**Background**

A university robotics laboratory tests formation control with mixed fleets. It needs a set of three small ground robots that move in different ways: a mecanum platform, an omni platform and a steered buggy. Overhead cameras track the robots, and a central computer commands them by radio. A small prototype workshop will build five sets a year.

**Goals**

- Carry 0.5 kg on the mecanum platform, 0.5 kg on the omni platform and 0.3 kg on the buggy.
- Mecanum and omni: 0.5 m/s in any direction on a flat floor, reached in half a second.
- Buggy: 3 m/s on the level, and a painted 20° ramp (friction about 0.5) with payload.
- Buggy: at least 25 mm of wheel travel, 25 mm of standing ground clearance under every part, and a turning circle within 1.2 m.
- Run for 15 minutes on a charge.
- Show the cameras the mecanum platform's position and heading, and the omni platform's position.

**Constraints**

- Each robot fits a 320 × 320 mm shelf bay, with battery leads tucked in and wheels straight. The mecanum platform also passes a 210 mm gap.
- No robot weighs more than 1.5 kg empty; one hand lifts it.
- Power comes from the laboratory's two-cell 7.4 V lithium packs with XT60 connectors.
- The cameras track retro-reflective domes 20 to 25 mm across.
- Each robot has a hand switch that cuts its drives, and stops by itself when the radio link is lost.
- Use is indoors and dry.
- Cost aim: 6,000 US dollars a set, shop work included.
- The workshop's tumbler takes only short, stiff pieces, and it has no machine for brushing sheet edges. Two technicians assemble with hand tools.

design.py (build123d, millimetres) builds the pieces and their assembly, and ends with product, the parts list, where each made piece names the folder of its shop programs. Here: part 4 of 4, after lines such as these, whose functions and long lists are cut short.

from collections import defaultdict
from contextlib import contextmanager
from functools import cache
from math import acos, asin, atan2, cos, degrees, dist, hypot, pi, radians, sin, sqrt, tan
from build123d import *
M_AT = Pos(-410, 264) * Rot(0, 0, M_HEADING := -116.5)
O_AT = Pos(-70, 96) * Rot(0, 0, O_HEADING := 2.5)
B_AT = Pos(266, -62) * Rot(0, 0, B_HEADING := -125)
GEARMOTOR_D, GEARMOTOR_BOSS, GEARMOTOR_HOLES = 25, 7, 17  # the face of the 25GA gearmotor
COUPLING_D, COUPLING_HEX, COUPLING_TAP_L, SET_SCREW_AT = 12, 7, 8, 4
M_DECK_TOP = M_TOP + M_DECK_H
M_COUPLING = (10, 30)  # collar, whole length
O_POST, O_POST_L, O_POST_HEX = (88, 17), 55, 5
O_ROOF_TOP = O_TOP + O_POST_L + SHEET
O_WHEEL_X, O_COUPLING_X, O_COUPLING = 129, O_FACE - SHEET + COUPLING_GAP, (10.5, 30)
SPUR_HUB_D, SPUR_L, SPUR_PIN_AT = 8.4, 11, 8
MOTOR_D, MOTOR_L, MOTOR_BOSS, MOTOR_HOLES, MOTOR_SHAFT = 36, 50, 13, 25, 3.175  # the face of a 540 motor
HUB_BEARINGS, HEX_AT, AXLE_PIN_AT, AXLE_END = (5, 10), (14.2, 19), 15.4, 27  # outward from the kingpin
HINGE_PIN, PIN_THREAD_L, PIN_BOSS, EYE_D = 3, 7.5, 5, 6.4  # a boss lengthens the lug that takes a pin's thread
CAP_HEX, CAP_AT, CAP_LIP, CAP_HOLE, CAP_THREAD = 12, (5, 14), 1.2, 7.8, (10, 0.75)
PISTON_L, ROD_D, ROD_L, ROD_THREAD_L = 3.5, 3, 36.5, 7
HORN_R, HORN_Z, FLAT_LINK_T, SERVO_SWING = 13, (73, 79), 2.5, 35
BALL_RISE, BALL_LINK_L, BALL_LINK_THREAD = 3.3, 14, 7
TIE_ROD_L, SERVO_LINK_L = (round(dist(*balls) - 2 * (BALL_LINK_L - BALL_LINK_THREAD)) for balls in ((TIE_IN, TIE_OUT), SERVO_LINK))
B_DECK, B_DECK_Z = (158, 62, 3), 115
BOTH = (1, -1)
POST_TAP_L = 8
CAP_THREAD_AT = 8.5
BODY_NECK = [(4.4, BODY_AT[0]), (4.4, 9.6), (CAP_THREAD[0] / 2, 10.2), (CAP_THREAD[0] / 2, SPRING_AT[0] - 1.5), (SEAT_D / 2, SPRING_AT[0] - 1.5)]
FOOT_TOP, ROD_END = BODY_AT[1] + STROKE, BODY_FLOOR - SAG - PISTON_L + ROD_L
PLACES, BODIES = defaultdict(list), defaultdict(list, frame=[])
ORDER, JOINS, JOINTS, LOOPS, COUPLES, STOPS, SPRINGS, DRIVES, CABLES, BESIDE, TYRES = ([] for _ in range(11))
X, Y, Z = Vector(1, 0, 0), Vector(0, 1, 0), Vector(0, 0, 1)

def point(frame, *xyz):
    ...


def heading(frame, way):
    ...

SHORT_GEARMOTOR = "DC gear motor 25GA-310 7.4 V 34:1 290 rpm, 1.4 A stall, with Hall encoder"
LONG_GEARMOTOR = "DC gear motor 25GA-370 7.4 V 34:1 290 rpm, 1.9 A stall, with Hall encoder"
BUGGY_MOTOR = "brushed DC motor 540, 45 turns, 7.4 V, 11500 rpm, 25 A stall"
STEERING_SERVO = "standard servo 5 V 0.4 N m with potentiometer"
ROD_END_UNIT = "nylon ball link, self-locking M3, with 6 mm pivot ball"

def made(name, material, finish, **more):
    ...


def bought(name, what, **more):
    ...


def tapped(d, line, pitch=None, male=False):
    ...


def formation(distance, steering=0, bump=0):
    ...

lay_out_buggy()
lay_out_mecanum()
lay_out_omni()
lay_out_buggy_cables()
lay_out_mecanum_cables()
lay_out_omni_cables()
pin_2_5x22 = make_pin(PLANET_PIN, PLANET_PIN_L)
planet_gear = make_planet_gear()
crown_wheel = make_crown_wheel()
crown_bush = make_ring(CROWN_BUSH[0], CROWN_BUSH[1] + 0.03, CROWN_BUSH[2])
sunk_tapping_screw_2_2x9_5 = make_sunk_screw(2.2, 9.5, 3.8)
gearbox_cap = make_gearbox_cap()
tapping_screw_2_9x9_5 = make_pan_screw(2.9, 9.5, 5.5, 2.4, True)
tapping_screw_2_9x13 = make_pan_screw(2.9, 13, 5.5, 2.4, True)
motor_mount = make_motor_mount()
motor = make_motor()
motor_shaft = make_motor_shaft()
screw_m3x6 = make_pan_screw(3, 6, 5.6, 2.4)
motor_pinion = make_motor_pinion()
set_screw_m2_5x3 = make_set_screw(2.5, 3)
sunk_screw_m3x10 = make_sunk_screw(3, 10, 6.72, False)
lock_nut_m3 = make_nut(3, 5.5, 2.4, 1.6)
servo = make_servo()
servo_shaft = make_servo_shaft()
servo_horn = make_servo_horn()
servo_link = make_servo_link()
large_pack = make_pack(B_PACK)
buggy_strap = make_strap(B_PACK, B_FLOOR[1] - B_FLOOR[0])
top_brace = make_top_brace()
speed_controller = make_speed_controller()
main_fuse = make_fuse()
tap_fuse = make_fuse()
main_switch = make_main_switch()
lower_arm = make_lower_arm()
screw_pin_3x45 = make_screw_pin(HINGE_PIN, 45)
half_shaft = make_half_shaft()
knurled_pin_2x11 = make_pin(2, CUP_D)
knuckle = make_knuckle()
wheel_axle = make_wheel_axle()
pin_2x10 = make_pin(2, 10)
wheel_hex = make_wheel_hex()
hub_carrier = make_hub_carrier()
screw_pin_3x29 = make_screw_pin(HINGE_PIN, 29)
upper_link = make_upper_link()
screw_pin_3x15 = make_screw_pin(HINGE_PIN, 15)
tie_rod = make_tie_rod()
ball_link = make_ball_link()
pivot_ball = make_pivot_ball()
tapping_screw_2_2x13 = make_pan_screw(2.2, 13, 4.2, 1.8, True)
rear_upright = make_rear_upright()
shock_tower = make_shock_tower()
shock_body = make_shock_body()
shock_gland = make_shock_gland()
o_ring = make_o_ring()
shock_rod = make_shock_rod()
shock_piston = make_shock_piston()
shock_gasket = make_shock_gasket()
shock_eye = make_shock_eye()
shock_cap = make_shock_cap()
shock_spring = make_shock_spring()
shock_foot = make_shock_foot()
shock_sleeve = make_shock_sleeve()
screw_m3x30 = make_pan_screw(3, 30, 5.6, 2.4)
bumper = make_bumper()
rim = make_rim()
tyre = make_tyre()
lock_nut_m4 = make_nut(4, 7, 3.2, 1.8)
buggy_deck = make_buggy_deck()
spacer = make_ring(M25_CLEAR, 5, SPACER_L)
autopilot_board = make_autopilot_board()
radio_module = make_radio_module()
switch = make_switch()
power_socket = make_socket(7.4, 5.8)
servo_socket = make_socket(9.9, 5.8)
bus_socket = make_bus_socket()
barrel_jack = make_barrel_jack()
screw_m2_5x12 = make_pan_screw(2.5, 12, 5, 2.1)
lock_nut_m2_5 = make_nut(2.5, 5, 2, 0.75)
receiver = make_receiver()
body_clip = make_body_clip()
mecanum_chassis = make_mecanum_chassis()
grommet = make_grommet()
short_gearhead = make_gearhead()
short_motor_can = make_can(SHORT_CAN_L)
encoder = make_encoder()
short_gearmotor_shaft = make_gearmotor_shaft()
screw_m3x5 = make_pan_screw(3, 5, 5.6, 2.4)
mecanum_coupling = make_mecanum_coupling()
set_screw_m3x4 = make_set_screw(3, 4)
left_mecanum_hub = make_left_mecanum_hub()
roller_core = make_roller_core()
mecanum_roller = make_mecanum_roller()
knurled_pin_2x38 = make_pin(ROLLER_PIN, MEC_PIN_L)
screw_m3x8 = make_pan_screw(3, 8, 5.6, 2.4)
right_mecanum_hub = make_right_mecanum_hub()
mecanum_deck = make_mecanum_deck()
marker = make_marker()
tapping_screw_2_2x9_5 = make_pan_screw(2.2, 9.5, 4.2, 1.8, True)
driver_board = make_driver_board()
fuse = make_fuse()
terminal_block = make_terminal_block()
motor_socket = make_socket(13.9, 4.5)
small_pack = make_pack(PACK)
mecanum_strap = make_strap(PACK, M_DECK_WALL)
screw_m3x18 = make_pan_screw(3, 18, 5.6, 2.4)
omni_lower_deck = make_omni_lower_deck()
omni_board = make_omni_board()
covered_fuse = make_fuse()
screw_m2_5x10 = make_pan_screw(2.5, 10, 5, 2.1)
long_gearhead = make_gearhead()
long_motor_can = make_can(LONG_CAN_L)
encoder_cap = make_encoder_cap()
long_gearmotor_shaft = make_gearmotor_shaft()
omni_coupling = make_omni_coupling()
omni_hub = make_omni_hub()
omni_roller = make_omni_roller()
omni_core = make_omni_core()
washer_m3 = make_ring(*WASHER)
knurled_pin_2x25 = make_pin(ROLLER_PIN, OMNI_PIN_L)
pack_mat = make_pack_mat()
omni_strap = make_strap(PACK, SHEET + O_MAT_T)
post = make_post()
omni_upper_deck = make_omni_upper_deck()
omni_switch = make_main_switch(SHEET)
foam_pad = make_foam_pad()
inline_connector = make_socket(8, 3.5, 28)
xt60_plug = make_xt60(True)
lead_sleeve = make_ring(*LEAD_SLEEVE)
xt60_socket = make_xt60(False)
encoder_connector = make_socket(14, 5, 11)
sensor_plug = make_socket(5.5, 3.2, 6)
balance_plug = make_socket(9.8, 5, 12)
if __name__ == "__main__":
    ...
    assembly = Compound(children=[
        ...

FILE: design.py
        *[place * pin_2_5x22 for place in PLACES["Pin 2.5x22"]],  # Pin 2.5x22
        *[place * planet_gear for place in PLACES["Planet gear"]],  # Planet gear
        *[place * crown_wheel for place in PLACES["Crown wheel"]],  # Crown wheel
        *[place * crown_bush for place in PLACES["Crown bush"]],  # Crown bush
        *[place * sunk_tapping_screw_2_2x9_5 for place in PLACES["Sunk tapping screw 2.2x9.5"]],  # Sunk tapping screw 2.2x9.5
        *[place * gearbox_cap for place in PLACES["Gearbox cap"]],  # Gearbox cap
        *[place * tapping_screw_2_9x9_5 for place in PLACES["Tapping screw 2.9x9.5"]],  # Tapping screw 2.9x9.5
        *[place * tapping_screw_2_9x13 for place in PLACES["Tapping screw 2.9x13"]],  # Tapping screw 2.9x13
        *[place * motor_mount for place in PLACES["Motor mount"]],  # Motor mount
        *[place * motor for place in PLACES["Motor"]],  # Motor
        *[place * motor_shaft for place in PLACES["Motor shaft"]],  # Motor shaft
        *[place * screw_m3x6 for place in PLACES["Screw M3x6"]],  # Screw M3x6
        *[place * motor_pinion for place in PLACES["Motor pinion"]],  # Motor pinion
        *[place * set_screw_m2_5x3 for place in PLACES["Set screw M2.5x3"]],  # Set screw M2.5x3
        *[place * sunk_screw_m3x10 for place in PLACES["Sunk screw M3x10"]],  # Sunk screw M3x10
        *[place * lock_nut_m3 for place in PLACES["Lock nut M3"]],  # Lock nut M3
        *[place * servo for place in PLACES["Servo"]],  # Servo
        *[place * servo_shaft for place in PLACES["Servo shaft"]],  # Servo shaft
        *[place * servo_horn for place in PLACES["Servo horn"]],  # Servo horn
        *[place * servo_link for place in PLACES["Servo link"]],  # Servo link
        *[place * large_pack for place in PLACES["Large pack"]],  # Large pack
        *[place * buggy_strap for place in PLACES["Buggy strap"]],  # Buggy strap
        *[place * top_brace for place in PLACES["Top brace"]],  # Top brace
        *[place * speed_controller for place in PLACES["Speed controller"]],  # Speed controller
        *[place * main_fuse for place in PLACES["Main fuse"]],  # Main fuse
        *[place * tap_fuse for place in PLACES["Tap fuse"]],  # Tap fuse
        *[place * main_switch for place in PLACES["Main switch"]],  # Main switch
        *[place * lower_arm for place in PLACES["Lower arm"]],  # Lower arm
        *[place * screw_pin_3x45 for place in PLACES["Screw pin 3x45"]],  # Screw pin 3x45
        *[place * half_shaft for place in PLACES["Half shaft"]],  # Half shaft
        *[place * knurled_pin_2x11 for place in PLACES["Knurled pin 2x11"]],  # Knurled pin 2x11
        *[place * knuckle for place in PLACES["Knuckle"]],  # Knuckle
        *[place * wheel_axle for place in PLACES["Wheel axle"]],  # Wheel axle
        *[place * pin_2x10 for place in PLACES["Pin 2x10"]],  # Pin 2x10
        *[place * wheel_hex for place in PLACES["Wheel hex"]],  # Wheel hex
        *[place * hub_carrier for place in PLACES["Hub carrier"]],  # Hub carrier
        *[place * screw_pin_3x29 for place in PLACES["Screw pin 3x29"]],  # Screw pin 3x29
        *[place * upper_link for place in PLACES["Upper link"]],  # Upper link
        *[place * screw_pin_3x15 for place in PLACES["Screw pin 3x15"]],  # Screw pin 3x15
        *[place * tie_rod for place in PLACES["Tie rod"]],  # Tie rod
        *[place * ball_link for place in PLACES["Ball link"]],  # Ball link
        *[place * pivot_ball for place in PLACES["Pivot ball"]],  # Pivot ball
        *[place * tapping_screw_2_2x13 for place in PLACES["Tapping screw 2.2x13"]],  # Tapping screw 2.2x13
        *[place * rear_upright for place in PLACES["Rear upright"]],  # Rear upright
        *[place * shock_tower for place in PLACES["Shock tower"]],  # Shock tower
        *[place * shock_body for place in PLACES["Shock body"]],  # Shock body
        *[place * shock_gland for place in PLACES["Shock gland"]],  # Shock gland
        *[place * o_ring for place in PLACES["O-ring"]],  # O-ring
        *[place * shock_rod for place in PLACES["Shock rod"]],  # Shock rod
        *[place * shock_piston for place in PLACES["Shock piston"]],  # Shock piston
        *[place * shock_gasket for place in PLACES["Shock gasket"]],  # Shock gasket
        *[place * shock_eye for place in PLACES["Shock eye"]],  # Shock eye
        *[place * shock_cap for place in PLACES["Shock cap"]],  # Shock cap
        *[place * shock_spring for place in PLACES["Shock spring"]],  # Shock spring
        *[place * shock_foot for place in PLACES["Shock foot"]],  # Shock foot
        *[place * shock_sleeve for place in PLACES["Shock sleeve"]],  # Shock sleeve
        *[place * screw_m3x30 for place in PLACES["Screw M3x30"]],  # Screw M3x30
        *[place * bumper for place in PLACES["Bumper"]],  # Bumper
        *[place * rim for place in PLACES["Rim"]],  # Rim
        *[place * tyre for place in PLACES["Tyre"]],  # Tyre
        *[place * lock_nut_m4 for place in PLACES["Lock nut M4"]],  # Lock nut M4
        *[place * buggy_deck for place in PLACES["Buggy deck"]],  # Buggy deck
        *[place * spacer for place in PLACES["Spacer"]],  # Spacer
        *[place * autopilot_board for place in PLACES["Autopilot board"]],  # Autopilot board
        *[place * radio_module for place in PLACES["Radio module"]],  # Radio module
        *[place * switch for place in PLACES["Switch"]],  # Switch
        *[place * power_socket for place in PLACES["Power socket"]],  # Power socket
        *[place * servo_socket for place in PLACES["Servo socket"]],  # Servo socket
        *[place * bus_socket for place in PLACES["Bus socket"]],  # Bus socket
        *[place * barrel_jack for place in PLACES["Barrel jack"]],  # Barrel jack
        *[place * screw_m2_5x12 for place in PLACES["Screw M2.5x12"]],  # Screw M2.5x12
        *[place * lock_nut_m2_5 for place in PLACES["Lock nut M2.5"]],  # Lock nut M2.5
        *[place * receiver for place in PLACES["Receiver"]],  # Receiver
        *[place * body_clip for place in PLACES["Body clip"]],  # Body clip
        *[place * mecanum_chassis for place in PLACES["Mecanum chassis"]],  # Mecanum chassis
        *[place * grommet for place in PLACES["Grommet"]],  # Grommet
        *[place * short_gearhead for place in PLACES["Short gearhead"]],  # Short gearhead
        *[place * short_motor_can for place in PLACES["Short motor can"]],  # Short motor can
        *[place * encoder for place in PLACES["Encoder"]],  # Encoder
        *[place * short_gearmotor_shaft for place in PLACES["Short gearmotor shaft"]],  # Short gearmotor shaft
        *[place * screw_m3x5 for place in PLACES["Screw M3x5"]],  # Screw M3x5
        *[place * mecanum_coupling for place in PLACES["Mecanum coupling"]],  # Mecanum coupling
        *[place * set_screw_m3x4 for place in PLACES["Set screw M3x4"]],  # Set screw M3x4
        *[place * left_mecanum_hub for place in PLACES["Left mecanum hub"]],  # Left mecanum hub
        *[place * roller_core for place in PLACES["Roller core"]],  # Roller core
        *[place * mecanum_roller for place in PLACES["Mecanum roller"]],  # Mecanum roller
        *[place * knurled_pin_2x38 for place in PLACES["Knurled pin 2x38"]],  # Knurled pin 2x38
        *[place * screw_m3x8 for place in PLACES["Screw M3x8"]],  # Screw M3x8
        *[place * right_mecanum_hub for place in PLACES["Right mecanum hub"]],  # Right mecanum hub
        *[place * mecanum_deck for place in PLACES["Mecanum deck"]],  # Mecanum deck
        *[place * marker for place in PLACES["Marker"]],  # Marker
        *[place * tapping_screw_2_2x9_5 for place in PLACES["Tapping screw 2.2x9.5"]],  # Tapping screw 2.2x9.5
        *[place * driver_board for place in PLACES["Driver board"]],  # Driver board
        *[place * fuse for place in PLACES["Fuse"]],  # Fuse
        *[place * terminal_block for place in PLACES["Terminal block"]],  # Terminal block
        *[place * motor_socket for place in PLACES["Motor socket"]],  # Motor socket
        *[place * small_pack for place in PLACES["Small pack"]],  # Small pack
        *[place * mecanum_strap for place in PLACES["Mecanum strap"]],  # Mecanum strap
        *[place * screw_m3x18 for place in PLACES["Screw M3x18"]],  # Screw M3x18
        *[place * omni_lower_deck for place in PLACES["Omni lower deck"]],  # Omni lower deck
        *[place * omni_board for place in PLACES["Omni board"]],  # Omni board
        *[place * covered_fuse for place in PLACES["Covered fuse"]],  # Covered fuse
        *[place * screw_m2_5x10 for place in PLACES["Screw M2.5x10"]],  # Screw M2.5x10
        *[place * long_gearhead for place in PLACES["Long gearhead"]],  # Long gearhead
        *[place * long_motor_can for place in PLACES["Long motor can"]],  # Long motor can
        *[place * encoder_cap for place in PLACES["Encoder cap"]],  # Encoder cap
        *[place * long_gearmotor_shaft for place in PLACES["Long gearmotor shaft"]],  # Long gearmotor shaft
        *[place * omni_coupling for place in PLACES["Omni coupling"]],  # Omni coupling
        *[place * omni_hub for place in PLACES["Omni hub"]],  # Omni hub
        *[place * omni_roller for place in PLACES["Omni roller"]],  # Omni roller
        *[place * omni_core for place in PLACES["Omni core"]],  # Omni core
        *[place * washer_m3 for place in PLACES["Washer M3"]],  # Washer M3
        *[place * knurled_pin_2x25 for place in PLACES["Knurled pin 2x25"]],  # Knurled pin 2x25
        *[place * pack_mat for place in PLACES["Pack mat"]],  # Pack mat
        *[place * omni_strap for place in PLACES["Omni strap"]],  # Omni strap
        *[place * post for place in PLACES["Post"]],  # Post
        *[place * omni_upper_deck for place in PLACES["Omni upper deck"]],  # Omni upper deck
        *[place * omni_switch for place in PLACES["Omni switch"]],  # Omni switch
        *[place * foam_pad for place in PLACES["Foam pad"]],  # Foam pad
        *[place * inline_connector for place in PLACES["Inline connector"]],  # Inline connector
        *[place * xt60_plug for place in PLACES["XT60 plug"]],  # XT60 plug
        *[place * lead_sleeve for place in PLACES["Lead sleeve"]],  # Lead sleeve
        *[place * xt60_socket for place in PLACES["XT60 socket"]],  # XT60 socket
        *[place * encoder_connector for place in PLACES["Encoder connector"]],  # Encoder connector
        *[place * sensor_plug for place in PLACES["Sensor plug"]],  # Sensor plug
        *[place * balance_plug for place in PLACES["Balance plug"]],  # Balance plug
    ])

    product = {
        "name": "Laboratory ground robots: mecanum platform, omni platform and buggy",
        "yearly": 5,
        "pieces": dict([
            made("Mecanum chassis", "aluminium 5052-H32", "black anodised"),
            made("Mecanum deck", "PLA", "#26262a plastic"),
            made("Left mecanum hub", "PA12", "#c4c6ca plastic"),
            made("Right mecanum hub", "PA12", "#c4c6ca plastic"),
            made("Mecanum roller", "rubber NR", "black rubber"),
            made("Roller core", "brass C260", "brass"),
            made("Mecanum coupling", "brass C360", "brass", threads=[tapped(3, (0, 0, (M_COUPLING[1], M_COUPLING[1] - COUPLING_TAP_L))), tapped(3, ((COUPLING_D / 2, 2), 0, SET_SCREW_AT))]),
            made("Omni coupling", "aluminium 6061-T6", "aluminium", threads=[tapped(3, (0, 0, (O_COUPLING[1], O_COUPLING[1] - COUPLING_TAP_L))), tapped(3, ((COUPLING_D / 2, 2), 0, SET_SCREW_AT))]),
            made("Marker", "PA12", "#8e9094 paint"),
            made("Omni lower deck", "aluminium 5052-H32", "aluminium"),
            made("Omni upper deck", "aluminium 5052-H32", "aluminium"),
            made("Post", "brass C360", "brass", threads=[tapped(3, (0, 0, (0, POST_TAP_L))), tapped(3, (0, 0, (O_POST_L, O_POST_L - POST_TAP_L)))]),
            made("Pack mat", "rubber", "black rubber"),
            made("Foam pad", "foam", "#efe8c8 plastic"),
            made("Omni hub", "PA12", "#8f9298 plastic"),
            made("Omni roller", "rubber NR", "#303032 rubber"),
            made("Omni core", "brass C260", "brass"),
            made("Autopilot board", "FR4", "#1d2420 plastic"),
            made("Driver board", "FR4", "#1d2420 plastic"),
            made("Omni board", "FR4", "#1d2420 plastic"),
            made("Buggy chassis", "PA12", "black plastic"),
            made("Top brace", "PA12", "black plastic"),
            made("Gearbox base", "PA12", "black plastic"),
            made("Gearbox cap", "PA12", "black plastic"),
            made("Shock tower", "PA12", "black plastic"),
            made("Bumper", "PA12", "black plastic"),
            made("Lower arm", "PA12", "black plastic"),
            made("Upper link", "PA12", "black plastic"),
            made("Hub carrier", "PA12", "black plastic"),
            made("Knuckle", "PA12", "black plastic"),
            made("Rear upright", "PA12", "black plastic"),
            made("Shock eye", "PA12", "black plastic"),
            made("Wheel hex", "PA12", "black plastic"),
            made("Idler crank", "PA12", "black plastic"),
            made("Servo crank", "PA12", "black plastic"),
            made("Saver arm", "PA12", "black plastic"),
            made("Drag link", "PA12", "black plastic"),
            made("Servo link", "stainless steel 304", "stainless steel", threads=[tapped(3, (0, 0, (0, 8)), male=True), tapped(3, (0, 0, (SERVO_LINK_L, SERVO_LINK_L - 8)), male=True)]),
            made("Differential case", "acetal (POM)", "black plastic"),
            made("Bevel pinion", "free-cutting steel 11SMnPb30", "blackened steel"),
            made("Crown wheel", "free-cutting steel 11SMnPb30", "blackened steel"),
            made("Side gear", "free-cutting steel 11SMnPb30", "blackened steel"),
            made("Planet gear", "free-cutting steel 11SMnPb30", "blackened steel"),
            made("Buggy deck", "acrylic", "#74787c plastic"),
            made("Rim", "PA12", "#c9cbcd paint"),
            made("Tyre", "rubber NR", "black rubber"),
            made("Motor mount", "aluminium 5052-H32", "aluminium"),
            made("Motor pinion", "brass C360", "brass", threads=[tapped(2.5, ((SPUR_HUB_D / 2, MOTOR_SHAFT / 2), 0, SPUR_PIN_AT))]),
            made("Spur gear", "acetal (POM)", "white plastic"),
            made("Centre shaft", "free-cutting steel 11SMnPb30", "blackened steel"),
            made("Input cup", "free-cutting steel 11SMnPb30", "blackened steel"),
            made("Output cup", "free-cutting steel 11SMnPb30", "blackened steel"),
            made("Half shaft", "free-cutting steel 11SMnPb30", "blackened steel"),
            made("Wheel axle", "free-cutting steel 11SMnPb30", "blackened steel", threads=[tapped(4, (0, 0, (AXLE_END, HEX_AT[1] + 1)), male=True)]),
            made("Shock cap", "aluminium 6061-T6", "#6a5fc8 anodised", threads=[tapped(CAP_THREAD[0], (0, 0, (CAP_AT[1], CAP_THREAD_AT)), CAP_THREAD[1])]),
            made("Shock body", "aluminium 6061-T6", "black anodised", threads=[tapped(CAP_THREAD[0], (0, 0, (BODY_NECK[1][1], CAP_AT[1])), CAP_THREAD[1], True)]),
            made("Shock gland", "brass C360", "brass"),
            made("Shock gasket", "rubber NBR", "black rubber"),
            made("Shock piston", "brass C360", "brass", threads=[tapped(3, (0, 0, (0, PISTON_L)))]),
            made("Shock rod", "stainless steel 304", "stainless steel", threads=[tapped(3, (0, 0, (0, PISTON_L)), male=True), tapped(3, (0, 0, (ROD_L, ROD_L - ROD_THREAD_L)), male=True)]),
            made("Shock foot", "acetal (POM)", "black plastic", threads=[tapped(3, (0, 0, (FOOT_TOP, ROD_END)))]),
            made("Shock sleeve", "brass C260", "brass"),
            made("Shock spring", "spring steel", "blackened steel"),
            made("Saver spring", "spring steel", "blackened steel"),

            made("Tie rod", "stainless steel 304", "stainless steel", threads=[tapped(3, (0, 0, (0, 8)), male=True), tapped(3, (0, 0, (TIE_ROD_L, TIE_ROD_L - 8)), male=True)]),
            bought("Short gearhead", SHORT_GEARMOTOR, finish="steel", material="steel", grams=40, threads=[tapped(3, (s * GEARMOTOR_HOLES / 2, 0, (0, -5))) for s in BOTH]),
            bought("Short motor can", SHORT_GEARMOTOR, finish="zinc steel", material="steel", grams=26),
            bought("Short gearmotor shaft", SHORT_GEARMOTOR, finish="steel", material="steel", grams=2),
            bought("Long gearhead", LONG_GEARMOTOR, finish="blackened steel", material="steel", grams=40, threads=[tapped(3, (s * GEARMOTOR_HOLES / 2, 0, (0, -5))) for s in BOTH]),
            bought("Long motor can", LONG_GEARMOTOR, finish="zinc steel", material="steel", grams=42),
            bought("Long gearmotor shaft", LONG_GEARMOTOR, finish="steel", material="steel", grams=2),
            bought("Encoder", SHORT_GEARMOTOR, finish="#1f5c34 plastic", grams=5),
            bought("Encoder cap", LONG_GEARMOTOR, finish="black plastic", grams=14),
            bought("Motor", BUGGY_MOTOR, finish="zinc steel", material="steel", grams=155, threads=[tapped(3, (s * MOTOR_HOLES / 2, 0, (0, -5))) for s in BOTH]),
            bought("Motor shaft", BUGGY_MOTOR, finish="steel", material="steel", grams=4),
            bought("Servo", STEERING_SERVO, finish="black plastic", grams=38),
            bought("Servo shaft", STEERING_SERVO, finish="brass", material="brass", grams=2, threads=[tapped(3, (0, 0, (4, -2)))]),
            bought("Servo horn", "servo horn, 25-tooth spline, hole at 13", finish="black plastic", material="PA6", grams=0.6),
            bought("Main fuse", "mini blade fuse 15 A in covered holder with leads", finish="black plastic", grams=5),
            bought("Tap fuse", "mini blade fuse 2 A in covered holder with leads", finish="black plastic", grams=4),
            bought("Main switch", "snap-in rocker switch, on-off, 12 V DC 25 A", finish="#c0281e plastic", material="PA6", grams=5),
            bought("Omni switch", "snap-in rocker switch, on-off, gold contacts for 1 mA", finish="#c0281e plastic", material="PA6", grams=5),
            bought("Speed controller", "brushed speed controller 7.4 V 60 A with brake, low-voltage cut-off and a battery tap", finish="#8c1420 plastic", grams=32),
            bought("Receiver", "2.4 GHz radio receiver 5 V", finish="black plastic", grams=7),
            bought("Small pack", "LiPo battery 2S 7.4 V 1300 mAh with protection board and thermistor", finish="#3c3f45 plastic", grams=74),
            bought("Large pack", "LiPo battery 2S 7.4 V 2200 mAh 30C with protection board and thermistor", finish="#3c3f45 plastic", grams=120),
            bought("Mecanum strap", "hook-and-loop strap 12 x 160 with self-adhesive hook patches", finish="black plastic", material="fabric", grams=2),
            bought("Omni strap", "hook-and-loop strap 12 x 150 with self-adhesive hook patches", finish="black plastic", material="fabric", grams=2),
            bought("Buggy strap", "hook-and-loop strap 12 x 180 with self-adhesive hook patch", finish="black plastic", material="fabric", grams=2),
            bought("XT60 plug", "XT60 plug, male, 60 A", finish="#f2b316 plastic", grams=4),
            bought("Lead sleeve", "heat-shrink sleeve 6/3", finish="black plastic", material="HDPE", grams=0.1),
            bought("XT60 socket", "XT60 socket, female, 60 A", finish="#f2b316 plastic", grams=4),
            bought("Balance plug", "JST XH 3-pole balance plug", finish="white plastic", grams=1),
            bought("Inline connector", "servo lead connector, 3-pole, mated", finish="black plastic", grams=1),
            bought("Sensor plug", "JST ZH 3-pole plug", finish="white plastic", grams=0.3),
            bought("Encoder connector", "motor lead connector, 6-pole, mated", finish="black plastic", grams=1),
            bought("Radio module", "Arduino Nano ESP32 radio microcontroller module on socket strips", finish="black plastic", grams=9),
            bought("Switch", "slide switch SS12D10, 0.5 A 50 V DC", finish="black plastic", grams=2),
            bought("Fuse", "mini blade fuse 5 A in holder with a red cover", finish="#d8402c plastic", grams=2),
            bought("Covered fuse", "mini blade fuse 5 A in covered holder", finish="black plastic", grams=2),
            bought("Terminal block", "screw terminal block 2-pole 5.08, 17 A", finish="#55595c plastic", grams=3),
            bought("Power socket", "JST XH 2-pole header with plug, 3 A", finish="black plastic", grams=1),
            bought("Servo socket", "Molex KK 254 keyed 3-pole header with plug, 4 A", finish="black plastic", grams=1),
            bought("Bus socket", "JST PHD 20-pole header with plug", finish="black plastic", grams=1),
            bought("Barrel jack", "DC barrel jack PJ-102AH 5.5x2.1 for boards, 5 A", finish="black plastic", grams=1.5),
            bought("Motor socket", "JST PH 6-pole header with plug, 2 A", finish="white plastic", grams=1),
            bought("Ball link", ROD_END_UNIT, finish="black plastic", material="PA6", grams=0.3, threads=[tapped(3, ((BALL_LINK_L, BALL_LINK_L - BALL_LINK_THREAD - 0.8), 0, 0))]),
            bought("Pivot ball", ROD_END_UNIT, finish="brass", material="brass", grams=0.8),
            bought("Small bearing outer ring", "ball bearing MR105 5x10x4", finish="steel", material="steel", grams=0.8),
            bought("Small bearing inner ring", "ball bearing MR105 5x10x4", finish="steel", material="steel", grams=0.4),
            bought("Large bearing outer ring", "ball bearing 6700 10x15x4", finish="steel", material="steel", grams=1.2),
            bought("Large bearing inner ring", "ball bearing 6700 10x15x4", finish="steel", material="steel", grams=0.7),
            bought("O-ring", "O-ring 2.8x1.5 NBR", finish="black rubber", material="rubber NBR", grams=0.1),
            bought("Grommet", "grommet for a 14 mm hole", finish="black rubber", material="rubber", grams=0.4),
            bought("Body clip", "body clip, 1 mm spring wire", finish="steel", material="spring steel", grams=0.2, flexible=True),
            bought("Spacer", "nylon spacer 2.7x5x3", finish="white plastic", material="PA6", grams=0.1),
            bought("Screw M3x5", "ISO7045 M3x5"),
            bought("Screw M3x6", "ISO7045 M3x6"),
            bought("Screw M3x8", "ISO7045 M3x8"),
            bought("Screw M3x18", "ISO7045 M3x18"),
            bought("Screw M3x30", "ISO7045 M3x30"),
            bought("Screw M2.5x10", "ISO7045 M2.5x10"),
            bought("Screw M2.5x12", "ISO7045 M2.5x12"),
            bought("Tapping screw 2.9x9.5", "TAPPING 2.9x9.5"),
            bought("Tapping screw 2.9x13", "TAPPING 2.9x13"),
            bought("Tapping screw 2.2x9.5", "TAPPING 2.2x9.5"),
            bought("Tapping screw 2.2x13", "TAPPING 2.2x13"),
            bought("Sunk tapping screw 2.9x9.5", "countersunk tapping screw ISO 7050 ST2.9x9.5", finish="blackened steel", material="steel", threads=[tapped(2.9, (0, 0, (-1.5, -9.5)), -1.1, True)]),
            bought("Sunk tapping screw 2.2x9.5", "countersunk tapping screw ISO 7050 ST2.2x9.5", finish="blackened steel", material="steel", threads=[tapped(2.2, (0, 0, (-1.5, -9.5)), -0.8, True)]),
            bought("Sunk screw M3x10", "ISO10642 M3x10"),
            bought("Step screw", "shoulder tapping screw 3 x 2.9, ST2.2", finish="blackened steel", material="steel", threads=[tapped(2.2, (0, 0, (-2.9, -7.4)), -0.8, True)]),
            bought("Set screw M2.5x3", "ISO4026 M2.5x3"),
            bought("Set screw M3x4", "ISO4026 M3x4"),
            bought("Lock nut M2.5", "ISO10511 M2.5"),
            bought("Lock nut M3", "ISO10511 M3"),
            bought("Lock nut M4", "ISO10511 M4"),
            bought("Screw pin 3x15", "suspension screw pin 3x15", finish="blackened steel", material="steel", threads=[tapped(HINGE_PIN + 0.5, (0, 0, (0, -PIN_THREAD_L)), -0.6, True)]),
            bought("Screw pin 3x29", "suspension screw pin 3x29", finish="blackened steel", material="steel", threads=[tapped(HINGE_PIN + 0.5, (0, 0, (0, -PIN_THREAD_L)), -0.6, True)]),
            bought("Screw pin 3x45", "suspension screw pin 3x45", finish="blackened steel", material="steel", threads=[tapped(HINGE_PIN + 0.5, (0, 0, (0, -PIN_THREAD_L)), -0.6, True)]),
            bought("Knurled pin 2x25", "knurled pin 2x25, one end knurled", finish="steel", material="steel"),
            bought("Knurled pin 2x38", "knurled pin 2x38, one end knurled", finish="steel", material="steel"),
            bought("Knurled pin 2x8", "knurled pin 2x8, its middle knurled", finish="steel", material="steel"),
            bought("Knurled pin 2x11", "knurled pin 2x11, its middle knurled", finish="steel", material="steel"),
            bought("E-clip", "DIN6799 5"),
            bought("Pin 2x10", "ISO2338 2x10"),
            bought("Pin 2.5x22", "ISO2338 2.5x22"),
            bought("Pin 3x55", "ISO2338 3x55"),
            bought("Washer M3", "ISO7089 M3"),
            bought("Shim", "shim washer 5x7x0.5", finish="steel", material="steel"),
            bought("Pin 2x6", "ISO2338 2x6"),
            bought("Crown bush", "oil-filled sintered bronze bush 5x7x5", finish="bronze", material="sintered bronze"),
        ]),
        # Metal threads without a lock nut get medium threadlocker, and the pins' knurls are not drawn
        "bodies": dict(BODIES), "joins": JOINS, "joints": JOINTS, "loops": LOOPS, "couples": COUPLES, "stops": STOPS,
        "springs": SPRINGS, "drives": DRIVES, "order": ORDER,
        "beside": BESIDE,  # M and O are vehicles of their own, on their wheels beside B
        # Rails
        #   M, O  VM 7.4 V, 4.5 A peak: 2S pack > XT60 pair > terminal J1 > 5 A fuse > P-MOSFETs Q2, Q1 (SiSS27DN, 30 V).
        #         Q2, its drain to the supply and its gate on ground, blocks a reversed supply.
        #         The slide switch SW1, or on O the rocker in the upper deck through J4, grounds only a gate divider, under 1 mA; with its contact open the rail is off.
        #   B     7.4 V, 5 A rated, 12 A at tyre slip: 2S pack > XT60 pair (3 mm leads) > 15 A fuse > main switch > speed controller, 60 A.
        #         A jammed motor takes 25 A, and opens the fuse within seconds.
        #   M, B  VIN 7.4 V, 1.5 A: driver board J2 (M) or the speed controller's tap > 2 A fuse (B) > autopilot J1 > P-MOSFET Q5 > P-MOSFETs Q1, Q2 (AO3401A, 30 V 4 A) > 2 A polyfuse.
        #         Switched off the pack, SW1 turns on Q3 and Q4, which take a bench supply from the jack J6 through Q6.
        #         Q5 and Q6 (SiSS27DN) block a reversed supply, as Q2 does on the driver board.
        #   M, B  5 V, 2 A from the autopilot's AP63205 step-down converter (in: 5.5 V and up) for servo and receiver, 1 A at stall.
        #   All   3.3 V, 0.1 A from the radio module for encoders and sensors. The module reads the pack's voltage at R1, R2;
        #         the balance plugs are for the charger, and fit no socket on a board.
        # Loads
        #   M wheels 1 to 4, O wheels 1 to 3: a DRV8871 each (U11 to U14, limited to 1.1 A); motor and Hall encoder share a six-core lead
        #     from J11 to J14. On M the bridge inputs and encoder channels reach the autopilot through the bus lead, J5 to J5;
        #     its ground is the thin brown wire.
        #   O sensors under trial: two three-core leads with plugs, from J2 and J3.
        #   B motor: two 2.6 mm leads from the speed controller, whose throttle comes from autopilot J2 (signal and ground only). Receiver: J3. Steering servo: J4.
        # Stop: SW1 (M) or the upper deck's rocker (O) through Q1, or the main switch in the deck (B), cuts the drives, and the module's watchdog stops them when the radio link is lost.
        "cables": CABLES,
        "rolls": {"along": heading(B_AT, X), "wheels": TYRES, "driven_by": "B rear left wheel"},  # all eleven wheels drive
        "tools": [{"on": "Buggy deck-1", "at": point(B_AT, -30, 0, B_DECK_Z + B_DECK[2]), "payload_kg": 0.3},
                  {"on": "Mecanum deck-1", "at": point(M_AT, 66, -35, M_DECK_TOP), "payload_kg": 0.5},
                  {"on": "Omni upper deck-1", "at": point(O_AT, 0, 0, O_ROOF_TOP), "payload_kg": 0.5}],
        "show": [{"move": formation(0, bump=25), "seconds": 0.7}, {"move": formation(0), "seconds": 0.5},
                 {"move": formation(0, SERVO_SWING), "seconds": 0.7}, {"move": formation(0, -SERVO_SWING), "seconds": 1},
                 {"move": formation(0), "seconds": 0.6}, {"move": formation(142), "seconds": 2.5}],
        "spec": {"grams": 2850, "volts": 7.4},  # the mass is an estimate: M 1.0, O 0.75 and B 1.1 kg
    }
